**Kick-off: cloud and aerosol satellite**

A climate research institute has ordered one Earth-observation satellite from us, with a solar array and a radar dish. It will measure clouds, aerosols and radiation from a low orbit of 92 minutes, up to 36 of them in shadow. We build one, this year, and no second is planned, so any tooling is paid for by this one.

**Instruments**
- A 94 GHz cloud radar, with a dish at least 2.2 m across.
- A 355 nm lidar, with a collecting aperture of at least 0.55 m. It looks 3° aft of straight down.
- A radiometer that sees straight down and 50° ahead and behind.
- An imager with two cameras on the right flank, which must stay clear.

Lasers, radar electronics, cameras and avionics are bought.

**Launch**
- At most 2,600 kg fuelled.
- Standard 1,194 mm clamp-band ring.
- Folded, it fits a cylinder 3.6 m across and 4.5 m tall above the ring. The launcher can add a cylindrical spacer below the ring, and parts may hang up to 0.7 m beside it.
- 6 g along the launch axis and 2 g across. First sideways mode above 15 Hz.

**In orbit**
- 1,670 W continuous at 28 V, through the shadow too.
- The array follows the Sun all the way round, with 47 N m available at its axis.
- Neighbouring parts of the array may differ by 110 K.
- Hydrazine for 250 m/s of orbit upkeep, loaded at 22 bar.
- Pointing control must survive the loss of any one attitude actuator.

**Money**
We have 3 million euros for everything we make or have made: structure, mechanisms, array and dish. Bought units, cells and launch have their own budget. We are a small firm without composite facilities, and the customer accepts some extra mass if it keeps the price down. Processes and suppliers are open.

The designer's answer:

**Getting 17 metres under a fairing**

I start with the two things that cannot fly as they work. A 2.5 m offset dish, fixed in its working place ahead of the body, would put the far rim 5.9 m above the clamp-band face. I have 4.5 m. So the dish hinges on two arms and folds 67° down over the radar's nose, which brings the height to about 3.8 m.

The array has about 12 m² of cells: at 340 W/m² that is 4,100 W when new and square to the Sun. The roof of the body offers 2.2 m², so cells on the body lose at once. Two wings would need two drives and two slip rings, and one would cover the imager's flank. I take one trailing wing of five panels, each 1,740 by 1,730, on a yoke. It folds flat against the left wall. The corner of the outermost panel then stands 1,625 from the launch axis, or 3.25 m across. The boom hangs 365 past the ring's face and the panel hinges about 546, beside the spacer. On this yoke, panels 200 longer would break the 0.7 m limit.

**The load path**

All 2,350 kg pass through a ring 1,194 across. I could make the outer walls the main structure, but they stand 850 to 950 from the axis, and their load would have to bend the deck inward to reach the ring. Instead a tube of the ring's own diameter runs from deck to deck. It is two rolled shells of 3 mm 5052 with bonded straps over the seams. At 6 g it carries at most 138 kN, on average 13 MPa over the section through its vent holes.

Carbon sandwich would be the light answer for decks and walls. For one satellite it means outside autoclave work and an insert at every screw, and here the budget decides. Decks and walls are 6061 plate of 15 and 8 mm, laser-cut, with holes drilled in jigs and box ribs bonded to the walls. The mass limit leaves room for that. Wing and dish must be lighter, so they are thin aluminium skins on bought honeycomb.

The lidar stands on four feet on the front deck, inside a bay of plate. Outside the bay, twelve 50 mm tubes run from the front deck to the radar deck, two 10 mm plates on beams 100 deep. The tubes hold that deck well in height and length but poorly sideways. Angle cleats therefore tie the bay's roof, floor and walls to it, so that the plates work in shear.

**Keeping the instruments in line**

The lidar's 620 mm mirror, its plate and its secondary arm are all bought silicon carbide, so the telescope keeps its focus as it warms. The whole baseplate is tilted 3° aft. The three star trackers stand on a table on the same baseplate, whose supports rise through slots in the roof without touching it, so they measure where the lidar points. Each laser sheds 250 W, which a loop heat pipe takes to a radiator on the left flank.

The radar's subreflector hangs from the feed itself, not from the 3 mm nose, so nose movement does not misalign it. Laminated shims at the dish's hinges and feet aim the beam.

**What turns, and with what**

*Wing.* A stepper of 0.13 N m drives a 100:1 strain-wave set and a 121:20 spur pair, 605:1 in all. At 60 per cent efficiency that gives 0.13 × 605 × 0.6 = 47 N m. The tooth force is 47 / 0.0756 = 620 N, about 125 MPa at the root of the steel pinion. The gear is 7075, on a hollow titanium shaft in a preloaded angular-contact pair. At 70 V the array gives at most 59 A, and the slip ring takes 60.

*Hinges.* Motors at seven hinge lines would need wiring and control for a single movement. I use two torsion springs a line, 3.2 N m together on a folded wing line, against a damper of 100 N m s per radian: roughly 1.8° a second. A leaf latch slides up a 7° wedge and holds the hinge on its stop without play. The first hinge locates the panel and the second floats.

*Launch locks.* Wing and yoke weigh about 120 kg, so 6 g asks for 7 kN of shear. Cups and cones on the panels' spools take it, held shut by four aramid cords at 10 kN each. Thermal knives cut the cords.

*Attitude.* Four wheels lean 30° off a common axis in four directions, so any three still span all axes. Each stores 0.055 kg m² × 450 rad/s = 25 N m s, and its 0.14 N m motor fills it in three minutes. Three magnetic torquers unload them.

*Radiometer.* A chopper drum turns at 261 rpm inside a calibration drum that steps. The chopper's inertia is about 0.0006 kg m², so its 0.1 N m motor has it at speed in a fifth of a second. The outer drum has 0.6 N m. Both are direct drives, so there are no gears to lubricate.

**Propellant and power**

The tank holds 429 litres, 310 of them hydrazine. The gas grows from 119 to 429 litres, so pressure falls from 22 to 6 bar. Hemispheres of 4 mm titanium see 2.2 × 440 / (2 × 4) = 121 MPa. They are spun hot and welded to a 10 mm rolled band, which takes the mounting plate's bending away from the dome welds. Vanes inside lead the liquid to the outlet, so there is no diaphragm to age.

Three bought battery modules hold 324 Ah, about 9 kWh. A 36-minute shadow takes 1 kWh, or 11 per cent.

**Cables, assembly and access**

Two trunks run from the slip ring through the boom. At each gap between panels they fan out into thin jumpers that cross on the hinge axis, so folding only twists them.

The tank goes in first and the core shells close round it. Decks, wheels and wing drive follow, then the lidar, its bay and the radar. The four walls are equipped lying open and closed last, before wing and dish. A 440 mm manhole and two hatches in the aft deck let a hand in to join pipes and plugs.

**Against the brief**

- Mass: met, 2,350 kg by the budget against 2,600; to be weighed.
- Folded size: met with five panels, 3.25 of 3.6 m across, 3.8 of 4.5 m tall, 0.55 of 0.7 m beside the spacer. Each further panel adds 50 mm to the stack, so width and mass must then be reckoned again. The ring is the standard 1,194 part.
- 6 g and 2 g: to be tested on the whole satellite, once the core's buckling and its bending at 2 g are worked out.
- Sideways mode: to be tested. My estimate is about 20 Hz, and it depends on the cleats.
- 1,670 W: missed. The wing turns about the line of flight, so it stands edge-on when the Sun is dead ahead or behind. With 36 minutes of shadow in 92 the Sun is near the orbit's plane, and the average is about 0.34 × 4,100 = 1,400 W, before losses and ageing. Before release the wing needs more than the five panels modelled, their number to be worked out with those losses, and a slip ring, trunks and power unit to match. The batteries can carry the shadow once the array refills them.
- 47 N m: to be tested. The drive reaches it at 60 per cent efficiency with nothing spare, and cold grease may take more, so it needs a stronger stepper.
- Full rotation of the array: met, through the slip ring.
- 110 K across the array: not shown. Hinges 1,010 apart move 2.6 mm and the floating one has 2.7 each way, which leaves 0.1 for setting it central. Its tang must be made narrower.
- 250 m/s: met, about 300 m/s from 313 kg at 215 s specific impulse.
- 22 bar: the dome stress of 121 MPa is well under the yield of grade 2, 275 MPa; ports and welds to be worked out, proof test to come.
- Dish 2.5 m (2.2 asked), lidar 0.62 m (0.55 asked), 3° tilt, three radiometer views, clear right flank: met.
- Loss of one actuator: met by geometry for a wheel; unloading with only two torquers is to be tested.
- Cost: not costed, so the 3 million euros stay open until structure, mechanisms, array and dish are priced. Plate, laser cutting, stock sections, bought honeycomb and one hinge used seven times over serve it.

The weak spot is the aluminium dish. One kelvin between its skins bows it by about 0.45 mm at the rim, against a 3.2 mm wavelength. A blanket shades the back, but carbon would be steadier; the skins' difference in orbit, and the gain it costs, must be worked out before release. The dish's hinges stand 1,400 apart, so their float covers only about 80 K; what they will see is still to be calculated. And each hinge line has a single latch, so a latch that fails leaves only springs to hold that line open: the floating hinges need latches too.

design.py (build123d, millimetres) builds the pieces and their assembly, and ends with product, the parts list, where each made piece names the folder of its shop programs. Its other words: bodies: what moves as one, the first standing still; joins: how the copies of a body hold; joints: a tree, each at 0 in the pose drawn; stops: copies that meet at the end of a range; couples: gears, screws, belts and cables; springs: their two ends; cables: drawn only; order: each copy with the way it comes from, and how far; show: about six seconds of the product at work; stands: false if it is held, hung or bolted down; bends: pressed aside as the other moves; yearly: how many are made in a year; spec: the ratings, loads, sizes and flows of such a product; drives: what moves each axis; balances: it walks, flies, swims or balances. Part 1 of 6:

FILE: design.py
import math
from collections import Counter, defaultdict, namedtuple
from functools import cache

from build123d import *

# z is the zenith, the satellite flies toward -y, and y = 0 is the outer face of the aft deck.

AXIS_Z = 1250  # the body's axis above the floor; all other heights are from that axis
UP, DOWN, AFT, FORE, RIGHT, LEFT = (0, 0, 1), (0, 0, -1), (0, 1, 0), (0, -1, 0), (1, 0, 0), (-1, 0, 0)
SIDES = (-1, 1)
SHEET, BEND_R, THIN_WALL = 3, 4, 2  # all bent covers and brackets; light baffles
FOOT = 9  # flange of every bought box
CLEARANCE = {3: 3.4, 4: 4.5, 5: 5.5, 6: 6.6, 8: 9, 10: 11}
PITCH = {3: 0.5, 4: 0.7, 5: 0.8, 6: 1, 8: 1.25, 10: 1.5}
HEAD = {3: (5.5, 2.5), 4: (7, 3), 5: (8.5, 4), 6: (10, 5), 8: (13, 6), 10: (16, 8)}  # ISO 4762: across, key
CABLE_WAY, LEAD_WAY = 50, 12
FIT, CLAMP_GAP, BOND = 0.01, 0.1, 0.1  # interference of a pressed bearing ring; gap under a cap, so that its screws bear on the rings; glue line
DOWEL_L, DOWEL_PRESS, DOWEL_SLIP = 16, 3.99, 4.02  # ISO 2338 4 m6, and its two reamed holes
SOCKET, SOCKET_PITCH = (34, 16, 8), (45, 35)  # keyed sockets of the bought boxes, one to a cable
SHIM_T = 1  # laminated shims, peeled at alignment
# Stresses in the comments are for launch, 6 g along y and 2 g across, or for 150 N by hand. All screws are set with locking compound, and painted joints are masked for bonding.

# Platform
HALF_W, HALF_H, BUS_L, WALL, DECK, LIP = 850, 950, 1250, 8, 15, 10
INNER_W, INNER_H = HALF_W - WALL, HALF_H - WALL
CORE_R, CORE_T, CORE_L = 597, 3, BUS_L - 2 * DECK
CORE_VENT_D, CORE_VENT_ZS = 80, (CORE_L / 4, 3 * CORE_L / 4)  # let the air out during the ascent, aft and forward of the tank's girth plate
RING_BOLT_R, RING_BORE_R, RING_FLANGE = 572, 550, 10
HOOP_SECTION = [(RING_BORE_R, 0), (593.9, 0), (593.9, 40), (588.9, 40), (588.9, RING_FLANGE), (RING_BORE_R, RING_FLANGE)]
LAUNCH_SECTION = [(RING_BORE_R, 0), (CORE_R, 0), (CORE_R, 100), (607.5, 103), (607.5, 110), (590, 110), (590, RING_FLANGE), (RING_BORE_R, RING_FLANGE)]  # 1194 clamp-band face
SPLICE_ARC, HOISTS = 8, (810, 610)  # strap over each seam of the core; M10 threads for the sling, in the front deck
WALL_PITCH, RIB, CROSS_RIB_L, SIDE_RIB_L = 120, (40, 120, 4), 1590, 1740  # the ribs lift each laden wall's first mode to about 40 Hz
MANHOLE_R, HATCH, HATCH_LAP, HATCH_T, SKIN_SOCKET_D = 220, (320, 200), 22, 4, 35
TANK_R, TANK_T, TANK_Y, GIRTH_R, GIRTH_T, PORT_D = 440, 4, -625, 585, 10, 20  # 429 litres blow down from 22 to 6 bar; 122 MPa in the domes
BAND_R, BAND_T, BAND_L = 437, 10, 120  # swells as much as the domes do, and takes the girth plate's bending away from their welds
PORT_Z = BAND_L / 2 + TANK_R + TANK_T + 25
VANES, VANE_T, VANE_DEPTH, SPONGE = 8, 1, 40, (14, 150)  # at the outlet the vanes close in to a sponge (inner radius, height)
TANK_ZONES = 15
PIPE_WAY, PIPE_Y, GAS_WAY, FILL_Z = 20, -90, (100, -500), -400
OUTRIGGER_T, OUTRIGGER_TOE, OUTRIGGER_TIP = 12, 125, 50
THRUSTER_X, THRUSTER_Z, THRUSTER_GAP, THRUSTER_RISE = 735, 885, 27, 100
THRUSTER_BRACKET = [(-100, 0), (-58, 0), (-58, THRUSTER_RISE), (58, THRUSTER_RISE), (58, 0), (100, 0)]
BATTERY_X, BATTERY_YS, BATTERY = 248, (-330, -655, -980), (390, 290, 150)
AFT_SHIELD = [(-50, 0), (0, 0), (0, 230), (95, 230)]
SIDE_SHIELD = [(0, 110), (230, 0), (280, 0)]
RADIOMETER_SHADE = [(-50, 0), (0, 0), (0, 220)]
BATTERY_PLUG = (-75, 25)  # heater and thermistor socket, on the left flank

# Reaction wheels
WHEEL_X, WHEEL_Z, WHEEL_TILT, WHEEL_RISE, WHEEL_LUG, CHEEK_T = 590, 690, 30, 110, 100, 12
WHEEL_R, WHEEL_RIM, WHEEL_POST, WHEEL_TOP, WHEEL_SEAL_R, COVER_T, COVER_BEND = 130, 30, 72, 114, 116, 1.5, 3
WHEEL_BEARING, WHEEL_BEARING_ZS = (15, 32, 9), (21, 56)
WHEEL_COVER = [(WHEEL_R, WHEEL_TOP - WHEEL_RIM), (110, WHEEL_TOP - WHEEL_RIM), (110, 52), (50, 0), (0, 0)]
WHEEL_HUB, WHEEL_THREAD, WHEEL_FLOAT, HUB_WASHER, WASHER_T = (79, 93), (10, 92, 111), 0.2, (12, 5), 2
TRIM_PLANES, TRIM_HOLES = [(96, 54), (30, WHEEL_HUB[1])], 8  # radius and height of the tapped holes that it is balanced by
WHEEL_CLAMP, PINCH_TUBE, WHEEL_VENT = (115, 5), 6.35, (55, 0)
WHEEL_BOARD, BOARD_T, WHEEL_PLUG = (30, 76), 1.6, (0, -55)

# Wing drive
WING_X, WING_Z, WING_ANGLE = -725, 250, -21.5
WING_STOWED = -90 - WING_ANGLE
MODULE, GEAR_TEETH, PINION_TEETH, BACKLASH, STRAIN_WAVE = 1.25, 121, 20, 0.1, 100
PINION_X = MODULE * (GEAR_TEETH + PINION_TEETH) / 2
GEAR_Z, PINION_Z = (-36, -24), (-37, -23)
CASE_R, NOSE_R, CASE_FLOOR, CASE_DEPTH, DRIVE_COVER_T = 112, 52, 14, 44, 10
COVER_Z, MOTOR_Z, MOTOR_R = -CASE_DEPTH - DRIVE_COVER_T, -90, 38
PINION_FLAT, DOWEL_DEPTH = (-64, -54, 3), 10  # from, to, over the axis
MAIN_BEARING, MAIN_BEARING_ZS, PINION_BEARING = (50, 80, 16), (6, -10), (10, 22, 6)
PINION_SEAT = 21.99  # M7, so that the outer rings cannot creep
OUTPUT_Z, BOOM_D, BOOM_WALL, BOOM_FLANGE = 44, 60, 5, 10
DRIVER_BOX, DRIVER_BOARD, DRIVER_BOSS = (170, 130, 40), (120, 80), 10

# Wing and hinges
PANEL_W, PANEL_L, GAP, PANELS = 1740, 1730, 130, 5
CORE_H, SKIN_T, SPAR = 25, 0.5, 15
PANEL_FACE = CORE_H / 2 + SKIN_T
YOKE_Y, YOKE_L, YOKE_STRAIGHT, YOKE_ROOT, YOKE_TIP, TONGUE = 655, 1582, 680, 210, 615, 60
PANEL_Y = YOKE_Y + YOKE_L + GAP
ROOT_Y, ROOT_OFFSET, ROOT_PLATE, ROOT_HALF, ROOT_HINGE_U = 540, 95, 20, 195, 130
HINGE_U, HINGE_OFFSET = 505, 25
HOLD_U, HOLD_VS, SPOOL_D = 425, (490, 1450), 44
CONE_R, CONE_H, RIM_GAP = 17, 6, 0.3
CORD_D, CORD_L, CORD_WAY, CORD_FOOT, CORD_COLLAR = 5, 290, 17, (11, 8), (8, 5, 15)  # aramid cord; its foot (radius, height) and its head's collar (radius, from, to)
YOKE_SPOOLS = [(-HOLD_U, YOKE_L - HOLD_VS[0]), (HOLD_U, YOKE_L - HOLD_VS[0]), (0, YOKE_L - HOLD_VS[1])]
PANEL_SPOOLS = [(u, v) for u in (-HOLD_U, HOLD_U) for v in HOLD_VS] + [(0, HOLD_VS[1])]
BORDER, ROW_PITCH, ROW_GAP, TRACK_W, CELL_T, PATCH_L, FILM_T = 25, 80, 8, 35, 0.8, 150, 0.1
TRACK = [(167, BORDER), (167, 385), (87, 385), (87, 610), (167, 610), (167, 1345), (110, 1345), (110, 1560), (150, 1560), (150, PANEL_L - BORDER)]
ROW_VS = range(BORDER + ROW_PITCH, PANEL_L - BORDER, ROW_PITCH)
WAVES = [(130, 150), (130, 180), (290, 420), (150, 700), (290, 980), (150, 1260), (330, 1540), (330, PANEL_L - 150)]  # the harness on the back
JUMPER_BOARD, JUMPER_U, JUMPER_V, JUMPER_US = (330, 80, 0.8), 205, 10, (85, 165, 245, 325)  # each board overhangs the gap
DIODE_SPOTS = [(640, 230), (640, 1420), (40, 620), (-60, 330), (-700, 170), (-690, 1570)]
CELL_WAY, CELL_WAYS = 7, [(50, 470), (600, 370), (600, 1280)]  # potted holes from the cells to the diode boards, in each half
LEAF_BACK, LEAF_FLANGE, LEAF_HALF, LEAF_BOLT = GAP / 2, 10, 65, 40
LEAF_TOP, LEAF_UNDER = -HINGE_OFFSET + CORE_H / 2, -HINGE_OFFSET - CORE_H / 2
LEAF_SEAT, NOSE_UNDER = -18.5, -32  # where the spring bears; the nose is cut back to swing over the latch
LUG_R, TANG_HALF, FORK_IN, FORK_OUT, STOP_Y, PIN_D, TOOTH, WEDGE = 12, 10, 10.2, 20.2, -19, 10, (10, 8, 2), 7
FLOAT = 2.5  # the second tang of a line is narrower by this on each side, for 110 K between neighbouring panels
SPRING_WIRE, SPRING_TURNS, SPRING_PITCH, SPRING_X, SPRING_LEG, SPRING_PRELOAD = 2.5, 13, 2.55, 25.5, 62, 170  # 0.78 N m open; 1.6 N m and 1,100 MPa folded
SPRING_R, ARBOR_R, PIN_HEAD = -LEAF_SEAT - SPRING_WIRE / 2, 14, (17.4, 62, 64.5)  # the head (radius, from, to) keeps the spring on its arbor
LATCH_T, LATCH_RISE, STUB_R = 0.6, 1, 4  # the latch comes to rest this far short of the tooth's root
PIN_FLATS = [(-4, 4, 4), (-36, -24, 3.2)]  # from, to, over the axis

# Lidar
LIDAR_TILT, LIDAR_Y, BASEPLATE_T, LIDAR_FOOT_T = 3, -1345, 20, 20
LIDAR_FEET = [(-290, -620), (290, -620), (-445, 740), (445, 740)]
BAY_HALF, BAY_WALL, BAY_FRONT, BAY_TOP, BAY_BOTTOM, BAY_SKIN = 500, 10, -2320, 926, -940, 4
BEAM_X, BEAM_Z, BAFFLE_D, BAFFLE_Y, SADDLE_T, SADDLE_YS = 250, 70, 120, (-312, -1080), 12, (-280, -560)
TELESCOPE_Z, MAIN_PLATE_Y, MAIN_PLATE_T, MIRROR_D, SECONDARY_Y, STAY_Z = 590, 250, 20, 620, -401, 330
APERTURE_R, APERTURE_Y, APERTURE_L = 340, -1885, 450
LASER_CASE, LASER_LID, LASER_WALL, LASER_FLOOR, LASER_SEAL, LASER_Y, STEERING_Y = (280, 460, 95), 90, 22, 16, 18, 570, -160
PRIMARY_F, SECONDARY_F = 600, 15  # their foci meet, so the light leaves as a beam 15.5 across, which the couplers take whole
SECONDARY_R, SECONDARY_H, SECONDARY_PILOT = 12, 26, (12, 5)
FEEDTHROUGH_D, EVAPORATOR, CONDENSER_SECTION, STAY_D = 22, (100, 170, 5), (20, 8), 20
CONDENSER = [(-1290, -340), (-1840, -340), (-1840, -520), (-1330, -520), (-1330, -700), (-1840, -700), (-1840, -880), (-1290, -880)]
CLEAT, CLEAT_L, CLEAT_X, CLEAT_BOLT = (40, 6), 360, 240, 27  # tie the bay's roof and floor to both decks, as the truss's shear panels across x
FOCAL_BOX, STEERING_RANGE = (400, 280, 70), 0.17
SUN_SHIELD = [(-48, 0), (-48, 70), (48, 70), (48, 0)]
TELESCOPE_RADIATOR = [(-120, 0), (0, 0), (0, 150)]
HOOD_Z, HOOD_HALF = 110, 430
ROOF_HOOD = [(-1830, 0), (-1788, 0), (-1670, HOOD_Z), (-1312, HOOD_Z), (-1312, 0), (-1262, 0)]
ROOF_RADIATOR, RADIATOR_POST = [(-175, -2190), (435, -2190), (435, -1850), (-10, -1850)], (12, 40)
ROOF_RIB_ENDS, DUCT_SECTION, ARM_DUCT_L = ((-296, -2290), (-80, -1850)), (80, 40, 2), 450
POST_D, TRACKER_LEAN, TRACKER_POST_H, TRACKER_WAY = 100, 43, 90, (-120, -1420)
TRACKER_TABLE, TRACKER_Z, TRACKER_CHEEK_XS, TRACKER_CHEEK_YS = (-75, 205, -1550, -1335), 1030, (-60, 85), (-1465, -1345)  # under the hood, on the lidar's baseplate

# Struts
STRUT_D, STRUT_WALL, PLUG_D, PLUG_L = 50, 2.4, 45, 60
STRUT_AFT_X, STRUT_FRONT_X = 805, 575
EDGE_STRUT_ZS, CROSS_STRUT_ZS = [(-860, -860), (860, 860)], [(-790, -450), (-40, -380), (40, 380), (790, 450)]

# Radar
RADAR_DECK_Y, RADAR_DECK_W, RADAR_DECK_H, RADAR_SKIN, BEAM = -2330, 750, 970, 10, (100, 40, 6)
RADAR_Y = RADAR_DECK_Y - BEAM[0] - 2 * RADAR_SKIN
RADAR_HALF, RADAR_WALL_X, RADAR_WALL_T, RADAR_TOP, RADAR_TOP_T, RADAR_FRONT, RADAR_BOTTOM = 620, 606, 12, 762, 8, -3080, -850
RADAR_NOSE = [(RADAR_FRONT, RADAR_TOP), (RADAR_FRONT, -700), (-2900, RADAR_BOTTOM), (RADAR_Y, RADAR_BOTTOM)]
FEED_Z, FEED_WINDOW = -490, 260
SUB_AXES, SUB_LEAN, SUB_DEPTH = (190, 172), 26, 186  # an ellipsoid with one focus on the dish's and one in the horn; its back lies this far under its axis
SUB_BACK = [(0, 0), (65, 0), (128, 45), (128, 56)]  # the bowl fills the dish from rim to rim
SUB_ARM_YS, SUB_ARM_TOP, SUB_ARM_T, SUB_SEAT = (-2800, -2700), -325, 20, 30
SPIDER_HUB, SPIDER_FEET, SPIDER_T = (0, -2848), [(-470, -2520), (470, -2520), (470, -3030), (-470, -3030)], 12
ARM_X, ARM, ARM_PLATE, ARM_ROOT_Z, ARM_TIP_Z = 700, (100, 4), 15, 865, 1205
DISH_HINGE_Y, DISH_HINGE_Z, DISH_FOLD = -3420, 1230, 67
DISH_R, FOCAL, DISH_OFFSET, DISH_AXIS_Y, DISH_VERTEX_Z = 1250, 1770, 1500, -3060, 1259
ARM_STAY, ARM_STAY_ENDS = (30, 25), ((-3031, -88), (-3195, 1149))
DISH_SKIN, DISH_CORE, DISH_SEAM, BLANKET_T = 0.8, 40, 0.5, 3
DISH_ZONE = 50
SPINE, SPINE_L, SPINE_SLOPE = (120, 30), 540, 11
DISH_FOOT_D, DISH_FOOT_ZS, BRACE_FOOT_D, BRACE_FOOT_INSET = 70, (120, 500), 40, 80  # bonded over potted honeycomb
BRACE_ENDS, BRACE = ((610, -3905), (-200, -3645)), (80, 40, 2)
DISH_POST_X, DISH_POST_D, DOUBLER, DISH_RELEASE, PAD, PAD_Y = 540, 30, (120, 10), (40, 40), (40, 30), -5115  # launch locks (across, long)
LOCK_STUD, LOCK_CONE, LOCK_SHANK = (8, 12), (12, 4, 6), 14  # thread and its length; the cone's radius, its collar's height and its own
MAST_D, MAST_WALL, MAST_LS = 50, 2, (60, 310)

# Radiometer and imager
RADIOMETER_X, RADIOMETER_Y, RADIOMETER_DROP, RADIOMETER_R, VIEW_Z = 310, -380, 170, 125, 20
VIEWS, RADIOMETER_ENDS, RADIOMETER_PLATE, WINDOW_D, BOLOMETER_WAY = (-50, 0, 50), (-122, 70), 12, 25, 8
CHOPPER_WINDOW_D = 36  # each stays before a telescope for one view of 25 ms
CHOPPER_BEARING, CHOPPER_BEARING_ZS, DRUM_BEARING, DRUM_BEARING_ZS = (12, 28, 8), (-52, -72), (50, 65, 7), (-54, -46)
PRELOAD_H, SLIDING_FIT = 1.5, 0.02  # fitted height of the wave spring that preloads each pair; play of the rings that it pushes
DRUM_SPRING_Z, CHOPPER_SPRING_Z = DRUM_BEARING_ZS[1] + DRUM_BEARING[2], CHOPPER_BEARING_ZS[1] - PRELOAD_H
DRUM_CAP_Z = DRUM_SPRING_Z + PRELOAD_H
BLACKBODIES, SUN_VIEWS = (90, 270), [180 + view for view in VIEWS]  # half a turn brings the mirrors before the telescopes
SUN_R, SUN_HOLE, SHUTTER_Z, SHUTTER_T, SUN_BAFFLE = 63, 14, 62, 2, [(85, 60), (85, 0), (120, 0)]
DRUM_RANGE, DRUM_STOP_R, COUNTERWEIGHT = (-165, 180), 80, (56, 29, 8)  # the weight's inner radius, arc and thickness
TARGET_ARC, THERMISTOR_R = 24, 63
IMAGER_X, IMAGER_YS, IMAGER_Z, IMAGER_TOP, BENCH_T, BENCH_AFT = 1250, (-450, -110), -260, -43, 10, 70
IMAGER_COVER = [(HALF_W, IMAGER_TOP), (IMAGER_X - SHEET, IMAGER_TOP), (IMAGER_X - SHEET, IMAGER_Z)]
IMAGER_BAFFLE = [(975, 20), (885, 70), (885, IMAGER_Z), (965, IMAGER_Z)]

# Bought boxes (length, width, height)
POWER_UNIT, COMPUTER, INTERFACE_UNIT, X_BAND, RADIO, GYRO, CONTROLLER = (600, 380, 220), (340, 280, 220), (420, 280, 220), (420, 280, 120), (260, 200, 100), (260, 260, 140), (260, 200, 150)
TRANSMITTER, LASER_SUPPLY, TORQUER, VALVES, MAGNETOMETER = (500, 400, 250), (350, 300, 180), (860, 60, 60), (220, 140, 70), (130, 80, 45)
FEED, LASER, THERMAL_CAMERA, SOLAR_CAMERA = (260, 240, 520), (180, 250, 130), (240, 200, 160), (190, 155, 260)


def sind(degrees):
    return math.sin(math.radians(degrees))


def cosd(degrees):
    return math.cos(math.radians(degrees))


def tand(degrees):
    return math.tan(math.radians(degrees))


def seat(x, y, z, normal=UP, x_dir=None):
    """A place on a face, with its z out of that face."""
    return Location(Plane((x, y, z), x_dir or (AFT if normal in (RIGHT, LEFT) else RIGHT), normal))


def grid(xs, ys, zs, normal=UP):
    return [seat(x, y, z, normal) for x in xs for y in ys for z in zs]


def ring(radius, count, z, normal=UP, start=0):
    return [Rot(0, 0, start + 360 * k / count) * seat(radius, 0, z, normal) for k in range(count)]


def both(size):
    return -size, size


def parallel(line, distance):
    """The corners of a line that runs at a distance to the left of this one."""
    lefts = [Vector(a[1] - b[1], b[0] - a[0]).normalized() for a, b in zip(line, line[1:])]
    shifts = [(p + q) * (distance / (1 + p.dot(q))) for p, q in zip([lefts[0], *lefts], [*lefts, lefts[-1]])]
    return [(x + shift.X, y + shift.Y) for (x, y), shift in zip(line, shifts)]


def turning(a, b, c):
    """Degrees by which a line turns left at b."""
    p, q = Vector(b) - Vector(a), Vector(c) - Vector(b)
    return math.degrees(math.atan2(p.cross(q).Z, p.dot(q)))


# Where the plates and units stand
FLIP, HALF_TURN = Rot(0, 180, 0), Rot(0, 0, 180)
AFT_DECK, FRONT_DECK = seat(0, 0, 0, FORE), seat(0, DECK - BUS_L, 0, FORE)
LEFT_WALL, RIGHT_WALL, TOP_WALL, BOTTOM_WALL = seat(-HALF_W, 0, 0, RIGHT), seat(INNER_W, 0, 0, RIGHT), Pos(0, 0, INNER_H), Pos(0, 0, -HALF_H)
HOOPS = [seat(0, -DECK, 0, FORE), seat(0, TANK_Y - GIRTH_T / 2, 0, FORE), seat(0, DECK - BUS_L, 0, AFT)]
MANHOLE, HATCHES, SKIN_SOCKETS = seat(0, 0, 0, AFT), grid([200], [0], both(780), AFT), grid((-150, -250), [0], [780], AFT)
CROSS_RIBS = {"top": grid([0], (-390, -890), [INNER_H - RIB[1] / 2], RIGHT), "bottom": [seat(40, -620, RIB[1] / 2 - INNER_H, RIGHT)]}
SIDE_RIBS = {name: seat(side * (INNER_W - RIB[1] / 2), -500, 0, UP, AFT) for name, side in zip(("left", "right"), SIDES)}
TANK, VANE_SPOTS = seat(0, TANK_Y, 0, FORE), ring(0, VANES, 0, FORE)
POLES = [turn * Pos(0, 0, -BAND_L / 2 - TANK_R) for turn in (Location(), FLIP)]  # outlet, gas inlet
THRUSTER_BRACKETS = grid(both(THRUSTER_X), [0], both(THRUSTER_Z), AFT)
FILL_VALVES = grid(both(GAS_WAY[0]), [0], [FILL_Z], AFT)
THRUSTERS = grid(both(THRUSTER_GAP), [0], [THRUSTER_RISE + SHEET])
WHEEL_MOUNTS = [seat(x * WHEEL_X, -DECK, z * WHEEL_Z, FORE) * Rot(0, 0, 45 + 90 * k) for k, (x, z) in enumerate([(1, 1), (-1, 1), (-1, -1), (1, -1)])]
WHEEL, CHEEKS = Pos(0, 0, WHEEL_RISE) * Rot(0, WHEEL_TILT, 0), grid([0], [CHEEK_T / 2 - WHEEL_LUG, CHEEK_T / 2 + WHEEL_LUG], [0], FORE)
DRIVE = seat(WING_X, -DECK, WING_Z, AFT, UP)
PINION, MESHED = Pos(PINION_X, 0, 0), Rot(0, 0, 180 / GEAR_TEETH)
WING = Pos(WING_X, 0, WING_Z) * Rot(0, WING_ANGLE, 0)
BOOM_YS = (OUTPUT_Z - DECK, ROOT_Y - LEAF_BACK - ROOT_PLATE)
ROOT_BRACKET, YOKE_FITTING = seat(0, ROOT_Y - LEAF_BACK, 0, FORE), Pos(0, ROOT_Y + LEAF_BACK, 0)
ROOT_HINGES = grid(both(ROOT_HINGE_U), [ROOT_Y], [ROOT_OFFSET])
DAMPER = seat(-FORK_OUT, 0, 0, LEFT)
STOWED_YS = [2 * ROOT_Y - YOKE_Y - YOKE_L + v for v in HOLD_VS]
HOLD_ZS = (WING_Z - HOLD_U, WING_Z + HOLD_U)
OUTRIGGERS = [seat(-HALF_W, 0, z, LEFT) for z in HOLD_ZS]
OUTRIGGER_RIBS = [Pos(-HALF_W, 0, z - OUTRIGGER_T / 2) for z in HOLD_ZS]
WALL_RELEASES, OUTER_RELEASES = grid([-HALF_W], [STOWED_YS[0]], HOLD_ZS, LEFT), grid([-HALF_W - OUTRIGGER_T], [STOWED_YS[1]], HOLD_ZS, LEFT)
BATTERIES = grid([BATTERY_X], BATTERY_YS, [HALF_H])
BATTERY_WAY_X, HEATER_WAY, SENSOR_WAY_X, RELEASE_WAYS, SUN_WAY, NOSE_WAY = BATTERY_X + 290, (0, -430), -200, (-560, -330), 65, 90
AFT_SHIELD_AT, SIDE_SHIELD_AT, SHADE_AT = seat(178, -20, HALF_H, UP, AFT), Pos(490, -665, HALF_H), seat(150, -400, -HALF_H, DOWN)
ANTENNAS, MAGNETOMETERS = grid((-410, -155), [-170], [HALF_H]), [seat(-75, y, HALF_H, UP, AFT) for y in (-440, -780)]
X_BAND_ANTENNA, VENTS = seat(-220, -1000, -HALF_H, DOWN), [(600, -990), (760, -870), (680, -730)]
RADIATORS = {"Large radiator": Pos(-540, -638, HALF_H), "Small radiator": Pos(-578, -1070, HALF_H), "Nadir radiator": seat(-560, -880, -HALF_H, DOWN), "Small nadir radiator": seat(260, -950, -HALF_H, DOWN)}
FLANK_RADIATORS = {"Transmitter radiator": seat(HALF_W, -815, -535, RIGHT), "Bay radiator": seat(BAY_HALF + BAY_WALL, -1340, 140, RIGHT), "Radar radiator": seat(RADAR_WALL_X + RADAR_WALL_T, -2675, -385, RIGHT)}
LIDAR_RADIATOR, RADIATOR_STAYS = seat(-HALF_W - BAY_SKIN, 0, 0, RIGHT), [seat(-HALF_W, y, z, RIGHT) for y, z in ((-1900, -730), (-1900, -415), (-1620, -260))]
DRIVER = seat(-INNER_W, -320, 60, RIGHT)
VALVES_AT = seat(0, -DECK, 330, FORE)
WALL_UNITS = {  # piece, size, place
    "top": [("Power unit", POWER_UNIT, seat(150, -640, INNER_H, DOWN)), ("Navigation receiver", RADIO, seat(-450, -640, INNER_H, DOWN)), ("Torquer", TORQUER, seat(0, -1060, INNER_H, DOWN))],
    "left": [("Computer", COMPUTER, seat(-INNER_W, -780, 520, RIGHT)), ("Interface unit", INTERFACE_UNIT, seat(-INNER_W, -780, -520, RIGHT))],
    "right": [("Mass memory", COMPUTER, seat(INNER_W, -780, 520, LEFT)), ("X-band transmitter", X_BAND, seat(INNER_W, -780, -520, LEFT)),
              ("Instrument controller", CONTROLLER, seat(INNER_W, -310, 200, LEFT)), ("Torquer", TORQUER, seat(INNER_W, -1140, 0, LEFT, UP))],
    "bottom": [("S-band transponder", RADIO, seat(-420, -480, -INNER_H)), ("S-band transponder", RADIO, seat(-420, -760, -INNER_H)), ("Gyro", GYRO, seat(-10, -790, -INNER_H)),
               ("Instrument controller", CONTROLLER, seat(350, -780, -INNER_H)), ("Torquer", TORQUER, seat(-790, -770, -INNER_H, UP, AFT))],
}
LIDAR = Pos(0, LIDAR_Y, 0) * Rot(LIDAR_TILT, 0, 0) * seat(0, 0, 0, FORE)
BASEPLATE, MAIN_PLATE = Pos(0, 0, -BASEPLATE_T), seat(0, MAIN_PLATE_Y + MAIN_PLATE_T, 0, FORE)
LIDAR_FOOT_ATS = [seat(x - LIDAR_FOOT_T / 2, -BUS_L, z, RIGHT, DOWN) for x, z in LIDAR_FEET]
LASER_HEADS, STEERING = grid(both(BEAM_X), [LASER_Y], [0]), seat(0, STEERING_Y, BEAM_Z) * Rot(0, 0, 45)
EVAPORATOR_AT, LASER_SOCKET = seat(0, 60, 0, DOWN), seat(-65, -LASER[1] / 2, 30, FORE)
LASER_AT, LASER_WINDOW, LASER_PLUG = seat(0, 60, LASER_FLOOR), seat(0, -LASER_CASE[1] / 2, BEAM_Z, FORE), seat(-80, -LASER_CASE[1] / 2, 46, FORE)
EXPANDERS = grid(both(BEAM_X), [SADDLE_YS[0] - SADDLE_T], [BEAM_Z], FORE)
SADDLES = [grid(both(BEAM_X), [y], [0], FORE) for y in SADDLE_YS]
PRIMARY, SECONDARY = seat(0, MAIN_PLATE_Y, TELESCOPE_Z, FORE), seat(0, SECONDARY_Y, TELESCOPE_Z, AFT)
SECONDARY_ARM, FOCAL_AT = seat(-MAIN_PLATE_T / 2, 0, 0, RIGHT), seat(0, MAIN_PLATE_Y + MAIN_PLATE_T + FOCAL_BOX[2], TELESCOPE_Z, FORE)
COUPLERS = [seat(FOCAL_BOX[0] / 2, 0, 35, RIGHT), seat(FOCAL_BOX[0] / 2, 95, 35, RIGHT), seat(-FOCAL_BOX[0] / 2, 95, 35, LEFT)]  # cross-polar, particle and molecular channel
ALIGNMENT_CAMERA = seat(67, -FOCAL_BOX[1] / 2, 35, FORE)  # sees where the echo lies in the field, for the steering mirrors to follow
SUN_SHIELD_AT = seat(0, SECONDARY_Y + 40, TELESCOPE_Z, FORE)
TELESCOPE_RADIATOR_AT = seat(-430, MAIN_PLATE_Y + MAIN_PLATE_T, 790, AFT, LEFT)
BAY_WALLS = [seat(-BAY_HALF - BAY_WALL, 0, 0, RIGHT), seat(BAY_HALF, 0, 0, RIGHT)]
BAY_ROOF, BAY_FLOOR = Pos(0, 0, BAY_TOP), Pos(0, 0, BAY_BOTTOM - BAY_SKIN)
BAY_UNITS = [[("Laser supply", LASER_SUPPLY, seat(side * BAY_HALF, -1950, 700, way)), ("Lidar electronics", CONTROLLER, seat(side * BAY_HALF, -1980, -200, way))] for side, way in zip(SIDES, (RIGHT, LEFT))]
AFT_CLEATS, FORE_CLEATS = ([Location(Plane((x, y, z), way, Vector(way).cross(Vector(inward)))) for z, inward in ((BAY_TOP, DOWN), (BAY_BOTTOM, UP)) for x in both(CLEAT_X)] for y, way in ((-BUS_L, FORE), (RADAR_DECK_Y, AFT)))
WALL_CLEATS = [Location(Plane((side * BAY_HALF, RADAR_DECK_Y, 0), AFT, Vector(AFT).cross(Vector(inward)))) for side, inward in zip(SIDES, (RIGHT, LEFT))]  # tie the bay walls' forward edges to the radar deck
HOOD_AT, ROOF_RADIATOR_AT = seat(0, 0, BAY_TOP + BAY_SKIN, UP, AFT), Pos(0, 0, BAY_TOP + BAY_SKIN + RADIATOR_POST[1])
RADIATOR_POSTS = [Pos(x, y, BAY_TOP + BAY_SKIN) for x, y in ((-130, -2165), (410, -2165), (410, -1875), (20, -1875))]
ROOF_RIB_RUN = Vector(ROOF_RIB_ENDS[1]) - Vector(ROOF_RIB_ENDS[0])
ROOF_RIB = Location(Plane(Vector(*ROOF_RIB_ENDS[0], BAY_TOP + BAY_SKIN + DUCT_SECTION[1] / 2) + ROOF_RIB_RUN / 2, Vector(UP).cross(ROOF_RIB_RUN), ROOF_RIB_RUN))
TRACKER_CHEEKS, TRACKER_TABLE_AT = [seat(x - CHEEK_T / 2, 0, 0, RIGHT) for x in TRACKER_CHEEK_XS], Pos(0, 0, TRACKER_Z - CHEEK_T)
TRACKER_POSTS = [Pos(x, y, TRACKER_Z) * Rot(0, 0, turn) for x, y, turn in ((95, -1495, -90), (150, -1390, 0), (20, -1390, 180))]
POST_FACE = Pos(0, 0, TRACKER_POST_H) * Rot(0, TRACKER_LEAN, 0)
RADAR_AFT_SKIN, RADAR_FRONT_SKIN = seat(0, RADAR_DECK_Y, 0, FORE), seat(0, RADAR_Y + RADAR_SKIN, 0, FORE)
BEAM_Y = RADAR_DECK_Y - RADAR_SKIN - BEAM[0] / 2
CROSS_BEAMS = [seat(0, BEAM_Y, side * (RADAR_DECK_H - BEAM[1] / 2), RIGHT) for side in SIDES]
SIDE_BEAMS = [seat(side * (RADAR_DECK_W - BEAM[1] / 2), BEAM_Y, 0, UP, AFT) for side in SIDES]
DUCT, DUCT_L = seat(-RADAR_DECK_W - BEAM[1] / 2, BEAM_Y, 760, UP, AFT), 420
MAST_POST = Pos(600, BEAM_Y, RADAR_DECK_H)
MAST_FEET = [seat(-RADAR_DECK_W - BEAM[1], BEAM_Y, 930, LEFT), MAST_POST * POST_FACE * Rot(0, 0, 90), seat(-RADAR_DECK_W, BEAM_Y, -280, LEFT), seat(-RADAR_DECK_W, BEAM_Y, -880, LEFT)]
RADAR_WALLS = [seat(-RADAR_WALL_X - RADAR_WALL_T, 0, 0, RIGHT), seat(RADAR_WALL_X, 0, 0, RIGHT)]
RADAR_UNITS = [[("Radar transmitter", TRANSMITTER, seat(side * RADAR_WALL_X, -2770, 380, way, UP)), ("Radar receiver", CONTROLLER, seat(side * RADAR_WALL_X, -2770, -250, way))] for side, way in zip(SIDES, (RIGHT, LEFT))]
RADAR_DECK_UNITS = [("Radar processor", COMPUTER, seat(0, RADAR_Y, 330, FORE)), ("Radar feed", FEED, seat(0, RADAR_Y, -200, FORE))]
RADAR_NOSE_AT, RADAR_TOP_AT, RADAR_WAY = seat(0, 0, 0, UP, AFT), Pos(0, 0, RADAR_TOP), (0, 620)
SUB_FOCUS = math.sqrt(SUB_AXES[0] ** 2 - SUB_AXES[1] ** 2)
SUB_CENTRE = Pos(0, DISH_AXIS_Y, DISH_VERTEX_Z - FOCAL) * Rot(SUB_LEAN, 0, 0) * Rot(0, 0, 90) * Pos(SUB_FOCUS, 0, 0)
SUB, SUB_ARM, HORN = SUB_CENTRE * Pos(0, 0, -SUB_DEPTH), seat(-SUB_ARM_T / 2, SUB_ARM_YS[0], SUB_ARM_TOP, RIGHT), (SUB_CENTRE * Pos(SUB_FOCUS, 0, 0)).position
SPIDER_Z = RADAR_TOP + RADAR_TOP_T + 2 * HINGE_OFFSET
SUN_SENSORS = [Pos(x, y, RADAR_TOP + RADAR_TOP_T) for x, y in ((-565, -2970), (560, -2660))]
ARM_TIP_Y = DISH_HINGE_Y + LEAF_BACK + SHIM_T + ARM_PLATE
ARM_ROOTS, ARM_TIPS = grid(both(ARM_X), [RADAR_Y], [ARM_ROOT_Z], FORE), grid(both(ARM_X), [ARM_TIP_Y], [ARM_TIP_Z], FORE)
ARM_STAY_RUN = Vector(0, *ARM_STAY_ENDS[1]) - Vector(0, *ARM_STAY_ENDS[0])
ARM_STAYS = [Location(Plane((x, *ARM_STAY_ENDS[0]), RIGHT, ARM_STAY_RUN)) for x in both(ARM_X - (ARM[0] + ARM_STAY[0]) / 2)]
DISH, DISH_HINGES = Pos(0, DISH_AXIS_Y, DISH_VERTEX_Z), grid(both(ARM_X), [DISH_HINGE_Y], [DISH_HINGE_Z], DOWN)
DISH_BACK = DISH_CORE + DISH_SKIN + 2 * BOND
SPINES = [Pos(x, DISH_HINGE_Y - LEAF_BACK, DISH_HINGE_Z + HINGE_OFFSET) * Rot(90 + SPINE_SLOPE, 0, 0) for x in both(ARM_X)]
RADIOMETER = seat(RADIOMETER_X, RADIOMETER_Y, -HALF_H - RADIOMETER_DROP, LEFT, DOWN)  # its Sun ports look to the left, the orbit's sunny side
RADIOMETER_COVER_AT = seat(0, 0, (sum(RADIOMETER_ENDS) + RADIOMETER_PLATE) / 2, AFT)
RADIOMETER_FACETS = [(-RADIOMETER_DROP, RADIOMETER_R), *[(RADIOMETER_R * cosd(a) / cosd(half), RADIOMETER_R * sind(a) / cosd(half)) for a, half in ((70, 20), (25, 25), (-25, 25), (-70, 20))], (-RADIOMETER_DROP, -RADIOMETER_R)]
IMAGER_BENCH, IMAGER_CHEEKS = Pos(0, 0, IMAGER_Z - BENCH_T), grid([0], [IMAGER_YS[0] + CHEEK_T, IMAGER_YS[1]], [0], FORE)
IMAGER_COVER_AT, IMAGER_BAFFLE_AT = Pos(0, sum(IMAGER_YS) / 2, 0), Pos(0, -20, 0)
IMAGER_WAYS = [(sum(IMAGER_YS) / 2, IMAGER_TOP - 22), (-60, 95)]
CAMERAS = [("Thermal camera", THERMAL_CAMERA, seat(1050, -280, IMAGER_Z)), ("Solar camera", SOLAR_CAMERA, seat(1098, -18, IMAGER_Z))]


class Strut(namedtuple("Strut", "start end start_face end_face")):
    """A tube between two points on two faces; its ends are mitred to lie on them. It runs along its own z and leans in its own xz plane."""

    def length(self):
        return (Vector(self.end) - Vector(self.start)).length

    def frame(self):
        along, face = (Vector(self.end) - Vector(self.start)).normalized(), Vector(self.start_face)
        return Location(Plane(self.start, face - along * face.dot(along), along))

    def mitres(self):
        plane = Plane(self.frame())
        return [math.degrees(math.atan(-Vector(face).dot(plane.x_dir) / Vector(face).dot(plane.z_dir))) for face in (self.start_face, self.end_face)]

    def plugs(self):
        return [self.frame(), Strut(self.end, self.start, self.end_face, self.start_face).frame()]

    def bolts(self, start_grip, end_grip):
        return [Location(Plane(Vector(at) - Vector(face) * grip, z_dir=-Vector(face))) for at, face, grip in ((self.start, self.start_face, start_grip), (self.end, self.end_face, end_grip))]


EDGE_STRUTS, CROSS_STRUTS = ([Strut((side * STRUT_AFT_X, -BUS_L, a), (side * STRUT_FRONT_X, RADAR_DECK_Y, b), FORE, AFT) for side in SIDES for a, b in zs] for zs in (EDGE_STRUT_ZS, CROSS_STRUT_ZS))
STAYS = [Strut((side * x, y + way[1] * STAY_Z, 0), (side * x, y, STAY_Z), UP, way) for side in SIDES for x, y, way in ((365, MAIN_PLATE_Y, FORE), (445, MAIN_PLATE_Y + MAIN_PLATE_T, AFT))]
ARMS = [Strut((x, RADAR_Y - ARM_PLATE, ARM_ROOT_Z), (x, ARM_TIP_Y, ARM_TIP_Z), FORE, AFT) for x in both(ARM_X)]
ARM_DUCT = ARMS[0].frame() * Pos(0, -(ARM[0] + DUCT_SECTION[1]) / 2, 330)


def dish_back(x, y):
    """Mean height of the dish's back skin."""
    return DISH_VERTEX_Z + DISH_BACK - (x * x + (y - DISH_AXIS_Y) ** 2 + DISH_ZONE ** 2 / 8) / (4 * FOCAL)


def dish_pad(x):
    """Stands on the dish's face, and points at its launch lock when the dish is folded."""
    foot = Vector(x, PAD_Y, dish_back(x, PAD_Y) - DISH_BACK - DISH_SKIN - BOND)
    along = Vector(0, cosd(DISH_FOLD), -sind(DISH_FOLD))
    return Strut(foot, foot + along * PAD[1], -Vector(x, PAD_Y - DISH_AXIS_Y, 2 * FOCAL).normalized(), -along)


def dish_foot(top):
    """Reaches from a place, against its y, down to the dish's back."""
    foot, down = top.position, top.position - (top * Pos(0, 1, 0)).position
    for _ in range(8):
        foot += down * (foot.Z - dish_back(foot.X, foot.Y) - BOND)
    return Strut(foot, top.position, Vector(foot.X, foot.Y - DISH_AXIS_Y, 2 * FOCAL).normalized(), down)


DISH_PADS = [dish_pad(x) for x in both(DISH_POST_X)]
FOLDED_PAD = (Pos(0, DISH_HINGE_Y, DISH_HINGE_Z) * Rot(DISH_FOLD, 0, 0) * Pos(DISH_PADS[0].end - Vector(0, DISH_HINGE_Y, DISH_HINGE_Z))).position
DISH_POST_Z, DISH_POST_L = round(FOLDED_PAD.Z, 1), round(RADAR_FRONT - FOLDED_PAD.Y - LOCK_CONE[1] - DISH_RELEASE[1], 2)
DISH_POSTS = grid(both(DISH_POST_X), [RADAR_FRONT], [DISH_POST_Z], FORE)
BRACE_TOPS = [Vector(x, y, dish_back(x, y) + 95) for x, y in BRACE_ENDS]
BRACE_RUN = BRACE_TOPS[1] - BRACE_TOPS[0]
BRACE_AT = Location(Plane(BRACE_TOPS[0], Vector(UP).cross(BRACE_RUN), BRACE_RUN)) * Pos(BRACE[0] / 2, 0, 0)
DISH_FEET = {name: [dish_foot(spine * Pos(0, -SPINE[1] / 2 - SHIM_T, z)) for spine in SPINES] for name, z in zip(("Aft dish foot", "Fore dish foot"), DISH_FOOT_ZS)}
BRACE_FEET = {name: dish_foot(BRACE_AT * Pos(0, -BRACE[1] / 2, z)) for name, z in (("Right brace foot", BRACE_FOOT_INSET), ("Left brace foot", BRACE_RUN.length - BRACE_FOOT_INSET))}


class Row(namedtuple("Row", "d length grip seats reach", defaults=[0])):
    """Socket screws of one size: thread, length, clamped thickness, the places of their heads, and the holes' depth if they go right through."""

    def on(self, *places):
        return self._replace(seats=[place * spot for place in places for spot in self.seats])

    def depth(self):
        return self.reach or self.length + 2 * PITCH[self.d]


def feet(size):
    """The four screws of a bought box."""
    return Row(6, 16, FOOT, grid(both(size[0] / 2 + 10), both(size[1] / 2 - 12), [FOOT]), 22)


def feet_of(units):
    return [feet(size).on(place) for _, size, place in units]


# Screws of the platform
DECK_YS = (-DECK / 2, DECK / 2 - BUS_L)
WALL_XS, WALL_YS, WALL_ZS = ([middle + WALL_PITCH * (k - (count - 1) / 2) for k in range(count)] for middle, count in ((0, 14), (-BUS_L / 2, 10), (0, 16)))
UNDER_OUTRIGGERS = [z for z in WALL_ZS if any(abs(z - hold) < WALL_PITCH / 2 for hold in HOLD_ZS)]
BAY_XS = (-480, -360, 360, 480)  # halve the pitch where top and bottom wall hang on the lidar's bay
WALL_SCREWS = {  # friction takes their shear
    "left": Row(6, 20, WALL, grid([-HALF_W], DECK_YS[:1], [z for z in WALL_ZS if z not in UNDER_OUTRIGGERS], LEFT) + grid([-HALF_W], DECK_YS[1:], WALL_ZS, LEFT)),
    "right": Row(6, 20, WALL, grid([HALF_W], DECK_YS, WALL_ZS, RIGHT)),
    **{name: Row(6, 20, WALL, grid(WALL_XS, DECK_YS, [z], way) + grid(BAY_XS, DECK_YS[1:], [z], way)) for name, z, way in (("top", HALF_H, UP), ("bottom", -HALF_H, DOWN))},
}
EDGE_SCREWS = {name: Row(4, 20, WALL, grid(both(INNER_W + WALL / 2), WALL_YS, [side * HALF_H], way)) for name, side, way in (("top", 1, UP), ("bottom", -1, DOWN))}
LAUNCH_HOLES = ring(RING_BOLT_R, 36, 0, start=5)
HOOP_HOLES = LAUNCH_HOLES[1::3]
LAUNCH_SCREWS = Row(8, 35, RING_FLANGE + DECK, LAUNCH_HOLES).on(seat(0, RING_FLANGE, 0, AFT))  # 12 kN in the worst one
CORE_SCREWS = Row(8, 25, DECK, LAUNCH_HOLES).on(seat(0, -BUS_L, 0, FORE))
TANK_SCREWS = Row(8, 25, GIRTH_T, HOOP_HOLES).on(seat(0, TANK_Y + GIRTH_T / 2, 0, AFT))
BRACKET_SCREWS = Row(5, 12, SHEET, grid(both(86), [0], [SHEET]))
THRUSTER_SCREWS = Row(3, 8, 5, grid([0], both(25), [5]))
FILL_SCREWS = Row(4, 12, 5, THRUSTER_SCREWS.seats)
VALVE_SCREWS = feet(VALVES)._replace(reach=0)
MANHOLE_SCREWS = Row(5, 12, HATCH_T, ring(MANHOLE_R + HATCH_LAP / 2, 12, HATCH_T, start=15))
HATCH_SCREWS = Row(5, 12, HATCH_T, grid((-(HATCH[0] + HATCH_LAP) / 2, 0, (HATCH[0] + HATCH_LAP) / 2), both((HATCH[1] + HATCH_LAP) / 2), [HATCH_T]))
SKIN_SOCKET_SCREWS = Row(3, 12, 3, grid(both(18), both(18), [3]))
OUTRIGGER_SCREWS, RELEASE_SCREWS = Row(6, 20, OUTRIGGER_T, grid((-200, -100), both(45), [OUTRIGGER_T])), Row(6, 16, FOOT, grid(both(32), both(20), [FOOT]))
OUTRIGGER_DECK_SCREWS = Row(6, 35, OUTRIGGER_T + WALL, grid([DECK_YS[0]], both(45), [OUTRIGGER_T]))
OUTRIGGER_RIB_SCREWS = Row(6, 25, OUTRIGGER_T, grid((40, 135, 230), [0], [OUTRIGGER_T]))
RIB_FOOT_SCREWS = Row(6, 30, DECK, grid((25, 65, 105), [-DECK], [OUTRIGGER_T / 2], FORE))
SHIELD_SCREWS = Row(5, 10, SHEET, grid([-32], both(240), [SHEET]), 12)
SIDE_SHIELD_SCREWS = Row(5, 10, SHEET, grid([262], (-480, 0, 480), [SHEET]), 12)
ANTENNA_SCREW, ANTENNA_WAY = Row(6, 20, WALL, [seat(0, 0, -WALL, DOWN)]), -19  # y of the lead's way
SENSOR_SCREWS = Row(6, 16, FOOT, grid(both(MAGNETOMETER[0] / 2 + 10), [0], [FOOT]))
X_BAND_SCREWS = Row(6, 16, FOOT, ring(95, 3, FOOT))
LIDAR_RADIATOR_SCREWS = Row(5, 12, BAY_SKIN, grid([-HALF_W - BAY_SKIN], [-1195], (-880, -560, -160), LEFT))
DRIVER_FEET = Row(4, 50, DRIVER_BOX[2] + SHEET, grid(both(DRIVER_BOX[0] / 2 - 5), both(DRIVER_BOX[1] / 2 - 25), [DRIVER_BOX[2] + SHEET]))
DRIVER_BOARD_SCREWS = Row(3, 8, BOARD_T, grid(both(DRIVER_BOARD[0] / 2 - 5), both(DRIVER_BOARD[1] / 2 - 5), [DRIVER_BOSS + BOARD_T]), 12)
# of the wheels
CHEEK_SCREWS = Row(6, 25, DECK, grid(both(70), both(WHEEL_LUG), [-DECK], DOWN))
WHEEL_FEET = Row(6, 20, 10, grid(both(WHEEL_LUG), both(WHEEL_LUG), [10]))
WHEEL_COVER_SCREWS = Row(4, 16, COVER_T + WHEEL_CLAMP[1], ring(124, 12, WHEEL_RIM + COVER_T + WHEEL_CLAMP[1]))
WHEEL_CAP_SCREWS = Row(3, 8, 2, ring(20, 3, WHEEL_POST + 2))
WHEEL_BOARD_SCREWS = Row(3, 8, BOARD_T, ring(66, 3, WHEEL_RIM + BOARD_T, start=90))
# of the wing drive and the hinges
CASE_SCREWS = Row(6, 25, DECK, ring(70, 6, DECK, start=30), DECK + CASE_FLOOR)
RETAINER_SCREWS = Row(4, 12, 4, ring(46, 4, -CASE_FLOOR - 4, DOWN, 45))
GEAR_SCREWS = Row(5, 20, GEAR_Z[1] - GEAR_Z[0], ring(20, 6, GEAR_Z[0], DOWN))
DRIVE_COVER_SCREWS, DRIVE_DOWELS = Row(4, 20, DRIVE_COVER_T, ring(107.5, 6, COVER_Z, DOWN, 30)), ring(107.5, 2, -CASE_DEPTH - 8, start=60)
SPLINE_SCREWS = Row(3, 12, 6, ring(22, 4, MOTOR_Z + 6, DOWN))
MOTOR_SCREWS = Row(4, 50, COVER_Z - MOTOR_Z + 5, ring(33, 4, MOTOR_Z - 5, DOWN, 45), 52)
SLIP_RING_SCREWS = Row(4, 12, 4, ring(41, 4, COVER_Z - 4, DOWN, 45), 14)
BOOM_SCREWS = Row(6, 20, BOOM_FLANGE, ring(42, 6, BOOM_FLANGE))
CLEVIS_SCREWS = Row(6, 20, LEAF_FLANGE, grid(both(LEAF_BOLT), [LEAF_FLANGE - LEAF_BACK], [-HINGE_OFFSET], AFT), 30)
TANG_SCREWS = CLEVIS_SCREWS.on(Rot(0, 0, 180))
LATCH_SCREWS = Row(4, 8, LATCH_T, grid(both(5), [-48], [LEAF_UNDER - LATCH_T], DOWN))
DAMPER_SCREW = Row(4, 10, 3, [seat(-FORK_OUT - 3, -28, -HINGE_OFFSET, LEFT)])
# of the lidar
FOOT_SCREWS = Row(8, 30, DECK, [seat(x, DECK - BUS_L, z + dz, AFT) for x, z in LIDAR_FEET for dz in both(30)])
BASEPLATE_SCREWS = Row(8, 35, BASEPLATE_T, [seat(x, z / cosd(LIDAR_TILT) + dz, 0) for x, z in LIDAR_FEET for dz in both(30)])

MAIN_PLATE_SCREWS = Row(8, 35, BASEPLATE_T, grid((-120, 0, 120), [MAIN_PLATE_Y + MAIN_PLATE_T / 2], [-BASEPLATE_T], DOWN))
SADDLE_SCREWS = Row(6, 35, BASEPLATE_T, grid(both(62), [-BASEPLATE_T], [SADDLE_T / 2], FORE))
EXPANDER_SCREWS = Row(5, 20, SADDLE_T, ring(59, 3, -SADDLE_T, DOWN, 90))
LASER_HEAD_SCREWS = Row(8, 200, LASER_CASE[2] + LASER_LID, grid(both(LASER_CASE[0] / 2 - 7.5), both(170), [LASER_CASE[2] + LASER_LID]), 205)
LASER_SCREWS, STEERING_SCREWS = feet(LASER)._replace(reach=0), Row(4, 16, 8, grid(both(28), [22], [LASER_FLOOR + 8 - BEAM_Z]))  # blind, as the case is sealed
PRIMARY_SCREWS = Row(8, 35, MAIN_PLATE_T, ring(255, 3, -MAIN_PLATE_T, DOWN, 90))
ARM_SCREWS = Row(8, 35, MAIN_PLATE_T, grid([0], [MAIN_PLATE_Y + MAIN_PLATE_T], (140, 230), AFT))
SECONDARY_SCREW = Row(6, 40, 30 + SHEET - SECONDARY_PILOT[1], [seat(0, SECONDARY_Y - 30 - SHEET, TELESCOPE_Z, FORE)])
FOCAL_SCREWS = Row(6, 80, FOCAL_BOX[2], grid(both(FOCAL_BOX[0] / 2 - 7), both(70), [0], DOWN))
TELESCOPE_RADIATOR_SCREWS = Row(5, 16, SHEET, grid([-100], both(30), [SHEET]))
BAY_YS, BAY_ZS = range(-1285, BAY_FRONT, -100), [side * z for side in SIDES for z in (450, 720, 780, 840, 900)]  # the bay carries radar and walls onto the core at launch
BAY_WALL_SCREWS = [Row(6, 25, DECK, grid([side * (BAY_HALF + BAY_WALL / 2)], [DECK - BUS_L], BAY_ZS, AFT)) for side in SIDES]
ROOF_SCREWS = Row(6, 16, BAY_SKIN, grid(both(BAY_HALF + BAY_WALL / 2), BAY_YS, [BAY_TOP + BAY_SKIN]))
FLOOR_SCREWS = Row(6, 16, BAY_SKIN, grid(both(BAY_HALF + BAY_WALL / 2), BAY_YS, [BAY_BOTTOM - BAY_SKIN], DOWN))
CLEAT_ZS, SKIN_ZS = (-140, 0, 140), [56 * k for k in range(-3, 4)]  # screws into the deck, and through the bay's plates
CLEAT_SCREWS = Row(6, 16, CLEAT[1], grid([CLEAT[1]], [CLEAT_BOLT], CLEAT_ZS, RIGHT))
SKIN_SCREWS, HOOD_CLEAT_SCREWS, WALL_CLEAT_SCREWS = (Row(6, length, grip, grid([CLEAT_BOLT], [-grip], SKIN_ZS, FORE)) for length, grip in ((12, BAY_SKIN), (16, BAY_SKIN + SHEET), (20, BAY_WALL)))
HOOD_SCREWS = Row(4, 8, SHEET, grid([-1816], both(330), [SHEET]))
ROOF_RADIATOR_SCREWS = Row(4, 50, RADIATOR_POST[1] + SHEET, [Pos(0, 0, RADIATOR_POST[1] + SHEET)])
EVAPORATOR_SCREWS = Row(4, 12, EVAPORATOR[2], grid(both(EVAPORATOR[0] / 2 - 10), both(EVAPORATOR[1] / 2 - 10), [EVAPORATOR[2]]))
RADIATOR_STAY_L = HALF_W - BAY_HALF - BAY_WALL
RADIATOR_STAY_SCREWS = [Row(6, 16, BAY_SKIN, [seat(0, 0, -BAY_SKIN, DOWN)]).on(*RADIATOR_STAYS), Row(6, 25, BAY_WALL, [Pos(0, 0, RADIATOR_STAY_L + BAY_WALL)]).on(*RADIATOR_STAYS)]
TRACKER_CHEEK_SCREWS = Row(6, 35, BASEPLATE_T, grid(TRACKER_CHEEK_XS, (730, 820), [-BASEPLATE_T], DOWN))
TRACKER_TABLE_SCREWS = Row(6, 25, CHEEK_T, grid(TRACKER_CHEEK_XS, (-1425, -1360), [TRACKER_Z]))
POST_SCREW, POST_FACE_SCREWS = Row(8, 25, CHEEK_T, [seat(0, 0, -CHEEK_T, DOWN)]), Row(5, 16, 6, grid(both(36), [0], [6]))
STRUT_SCREWS = [Row(10, length, grip, [strut.bolts(DECK, RADAR_SKIN)[k] for strut in EDGE_STRUTS + CROSS_STRUTS]) for k, (length, grip) in enumerate(((35, DECK), (30, RADAR_SKIN)))]
STAY_SCREWS = [Row(8, 35, BASEPLATE_T, [stay.bolts(BASEPLATE_T, MAIN_PLATE_T)[k] for stay in STAYS]) for k in (0, 1)]
# of the radar
RADAR_DECK_SCREWS = Row(6, 16, RADAR_SKIN, grid(both(RADAR_DECK_W - BEAM[1] / 2), [RADAR_Y], (-700, -60, 600), FORE) + grid(both(380), [RADAR_Y], both(RADAR_DECK_H - BEAM[1] / 2), FORE))
RADAR_EDGE_X = RADAR_WALL_X + RADAR_WALL_T / 2
RADAR_WALL_SCREWS = [Row(6, 25, RADAR_SKIN, grid([side * RADAR_EDGE_X], [RADAR_Y + RADAR_SKIN], (-700, -100, 680), AFT)) for side in SIDES]
RADAR_NOSE_SCREWS = Row(5, 16, SHEET, grid(both(RADAR_EDGE_X), [RADAR_FRONT], (-480, 100, 680), FORE) + grid(both(RADAR_EDGE_X), [-2650], [RADAR_BOTTOM], DOWN))
RADAR_TOP_SCREWS = Row(5, 20, RADAR_TOP_T, grid(both(RADAR_EDGE_X), (-2520, -2820), [RADAR_TOP + RADAR_TOP_T]))
SPIDER_SCREWS = Row(8, 70, SPIDER_T + 2 * HINGE_OFFSET, [seat(x, y, SPIDER_Z + SPIDER_T) for x, y in SPIDER_FEET])
HUB_SCREWS = Row(6, 25, SPIDER_T, grid(both(50), [SPIDER_HUB[1]], [SPIDER_Z], DOWN))
SUN_SENSOR_SCREW = Row(6, 20, RADAR_TOP_T, [seat(0, 0, -RADAR_TOP_T, DOWN)])
ARM_ROOT_SCREWS = Row(10, 25, RADAR_SKIN, grid([0], both(25), [-RADAR_SKIN], DOWN))
ARM_ROOT_ROWS = [ARM_ROOT_SCREWS.on(root * Pos(-15 * side, 0, 0)) for side, root in zip(SIDES, ARM_ROOTS)]
DISH_POST_SCREW = Row(8, 25, SHEET + DOUBLER[1], [seat(0, 0, -SHEET - DOUBLER[1], DOWN)])
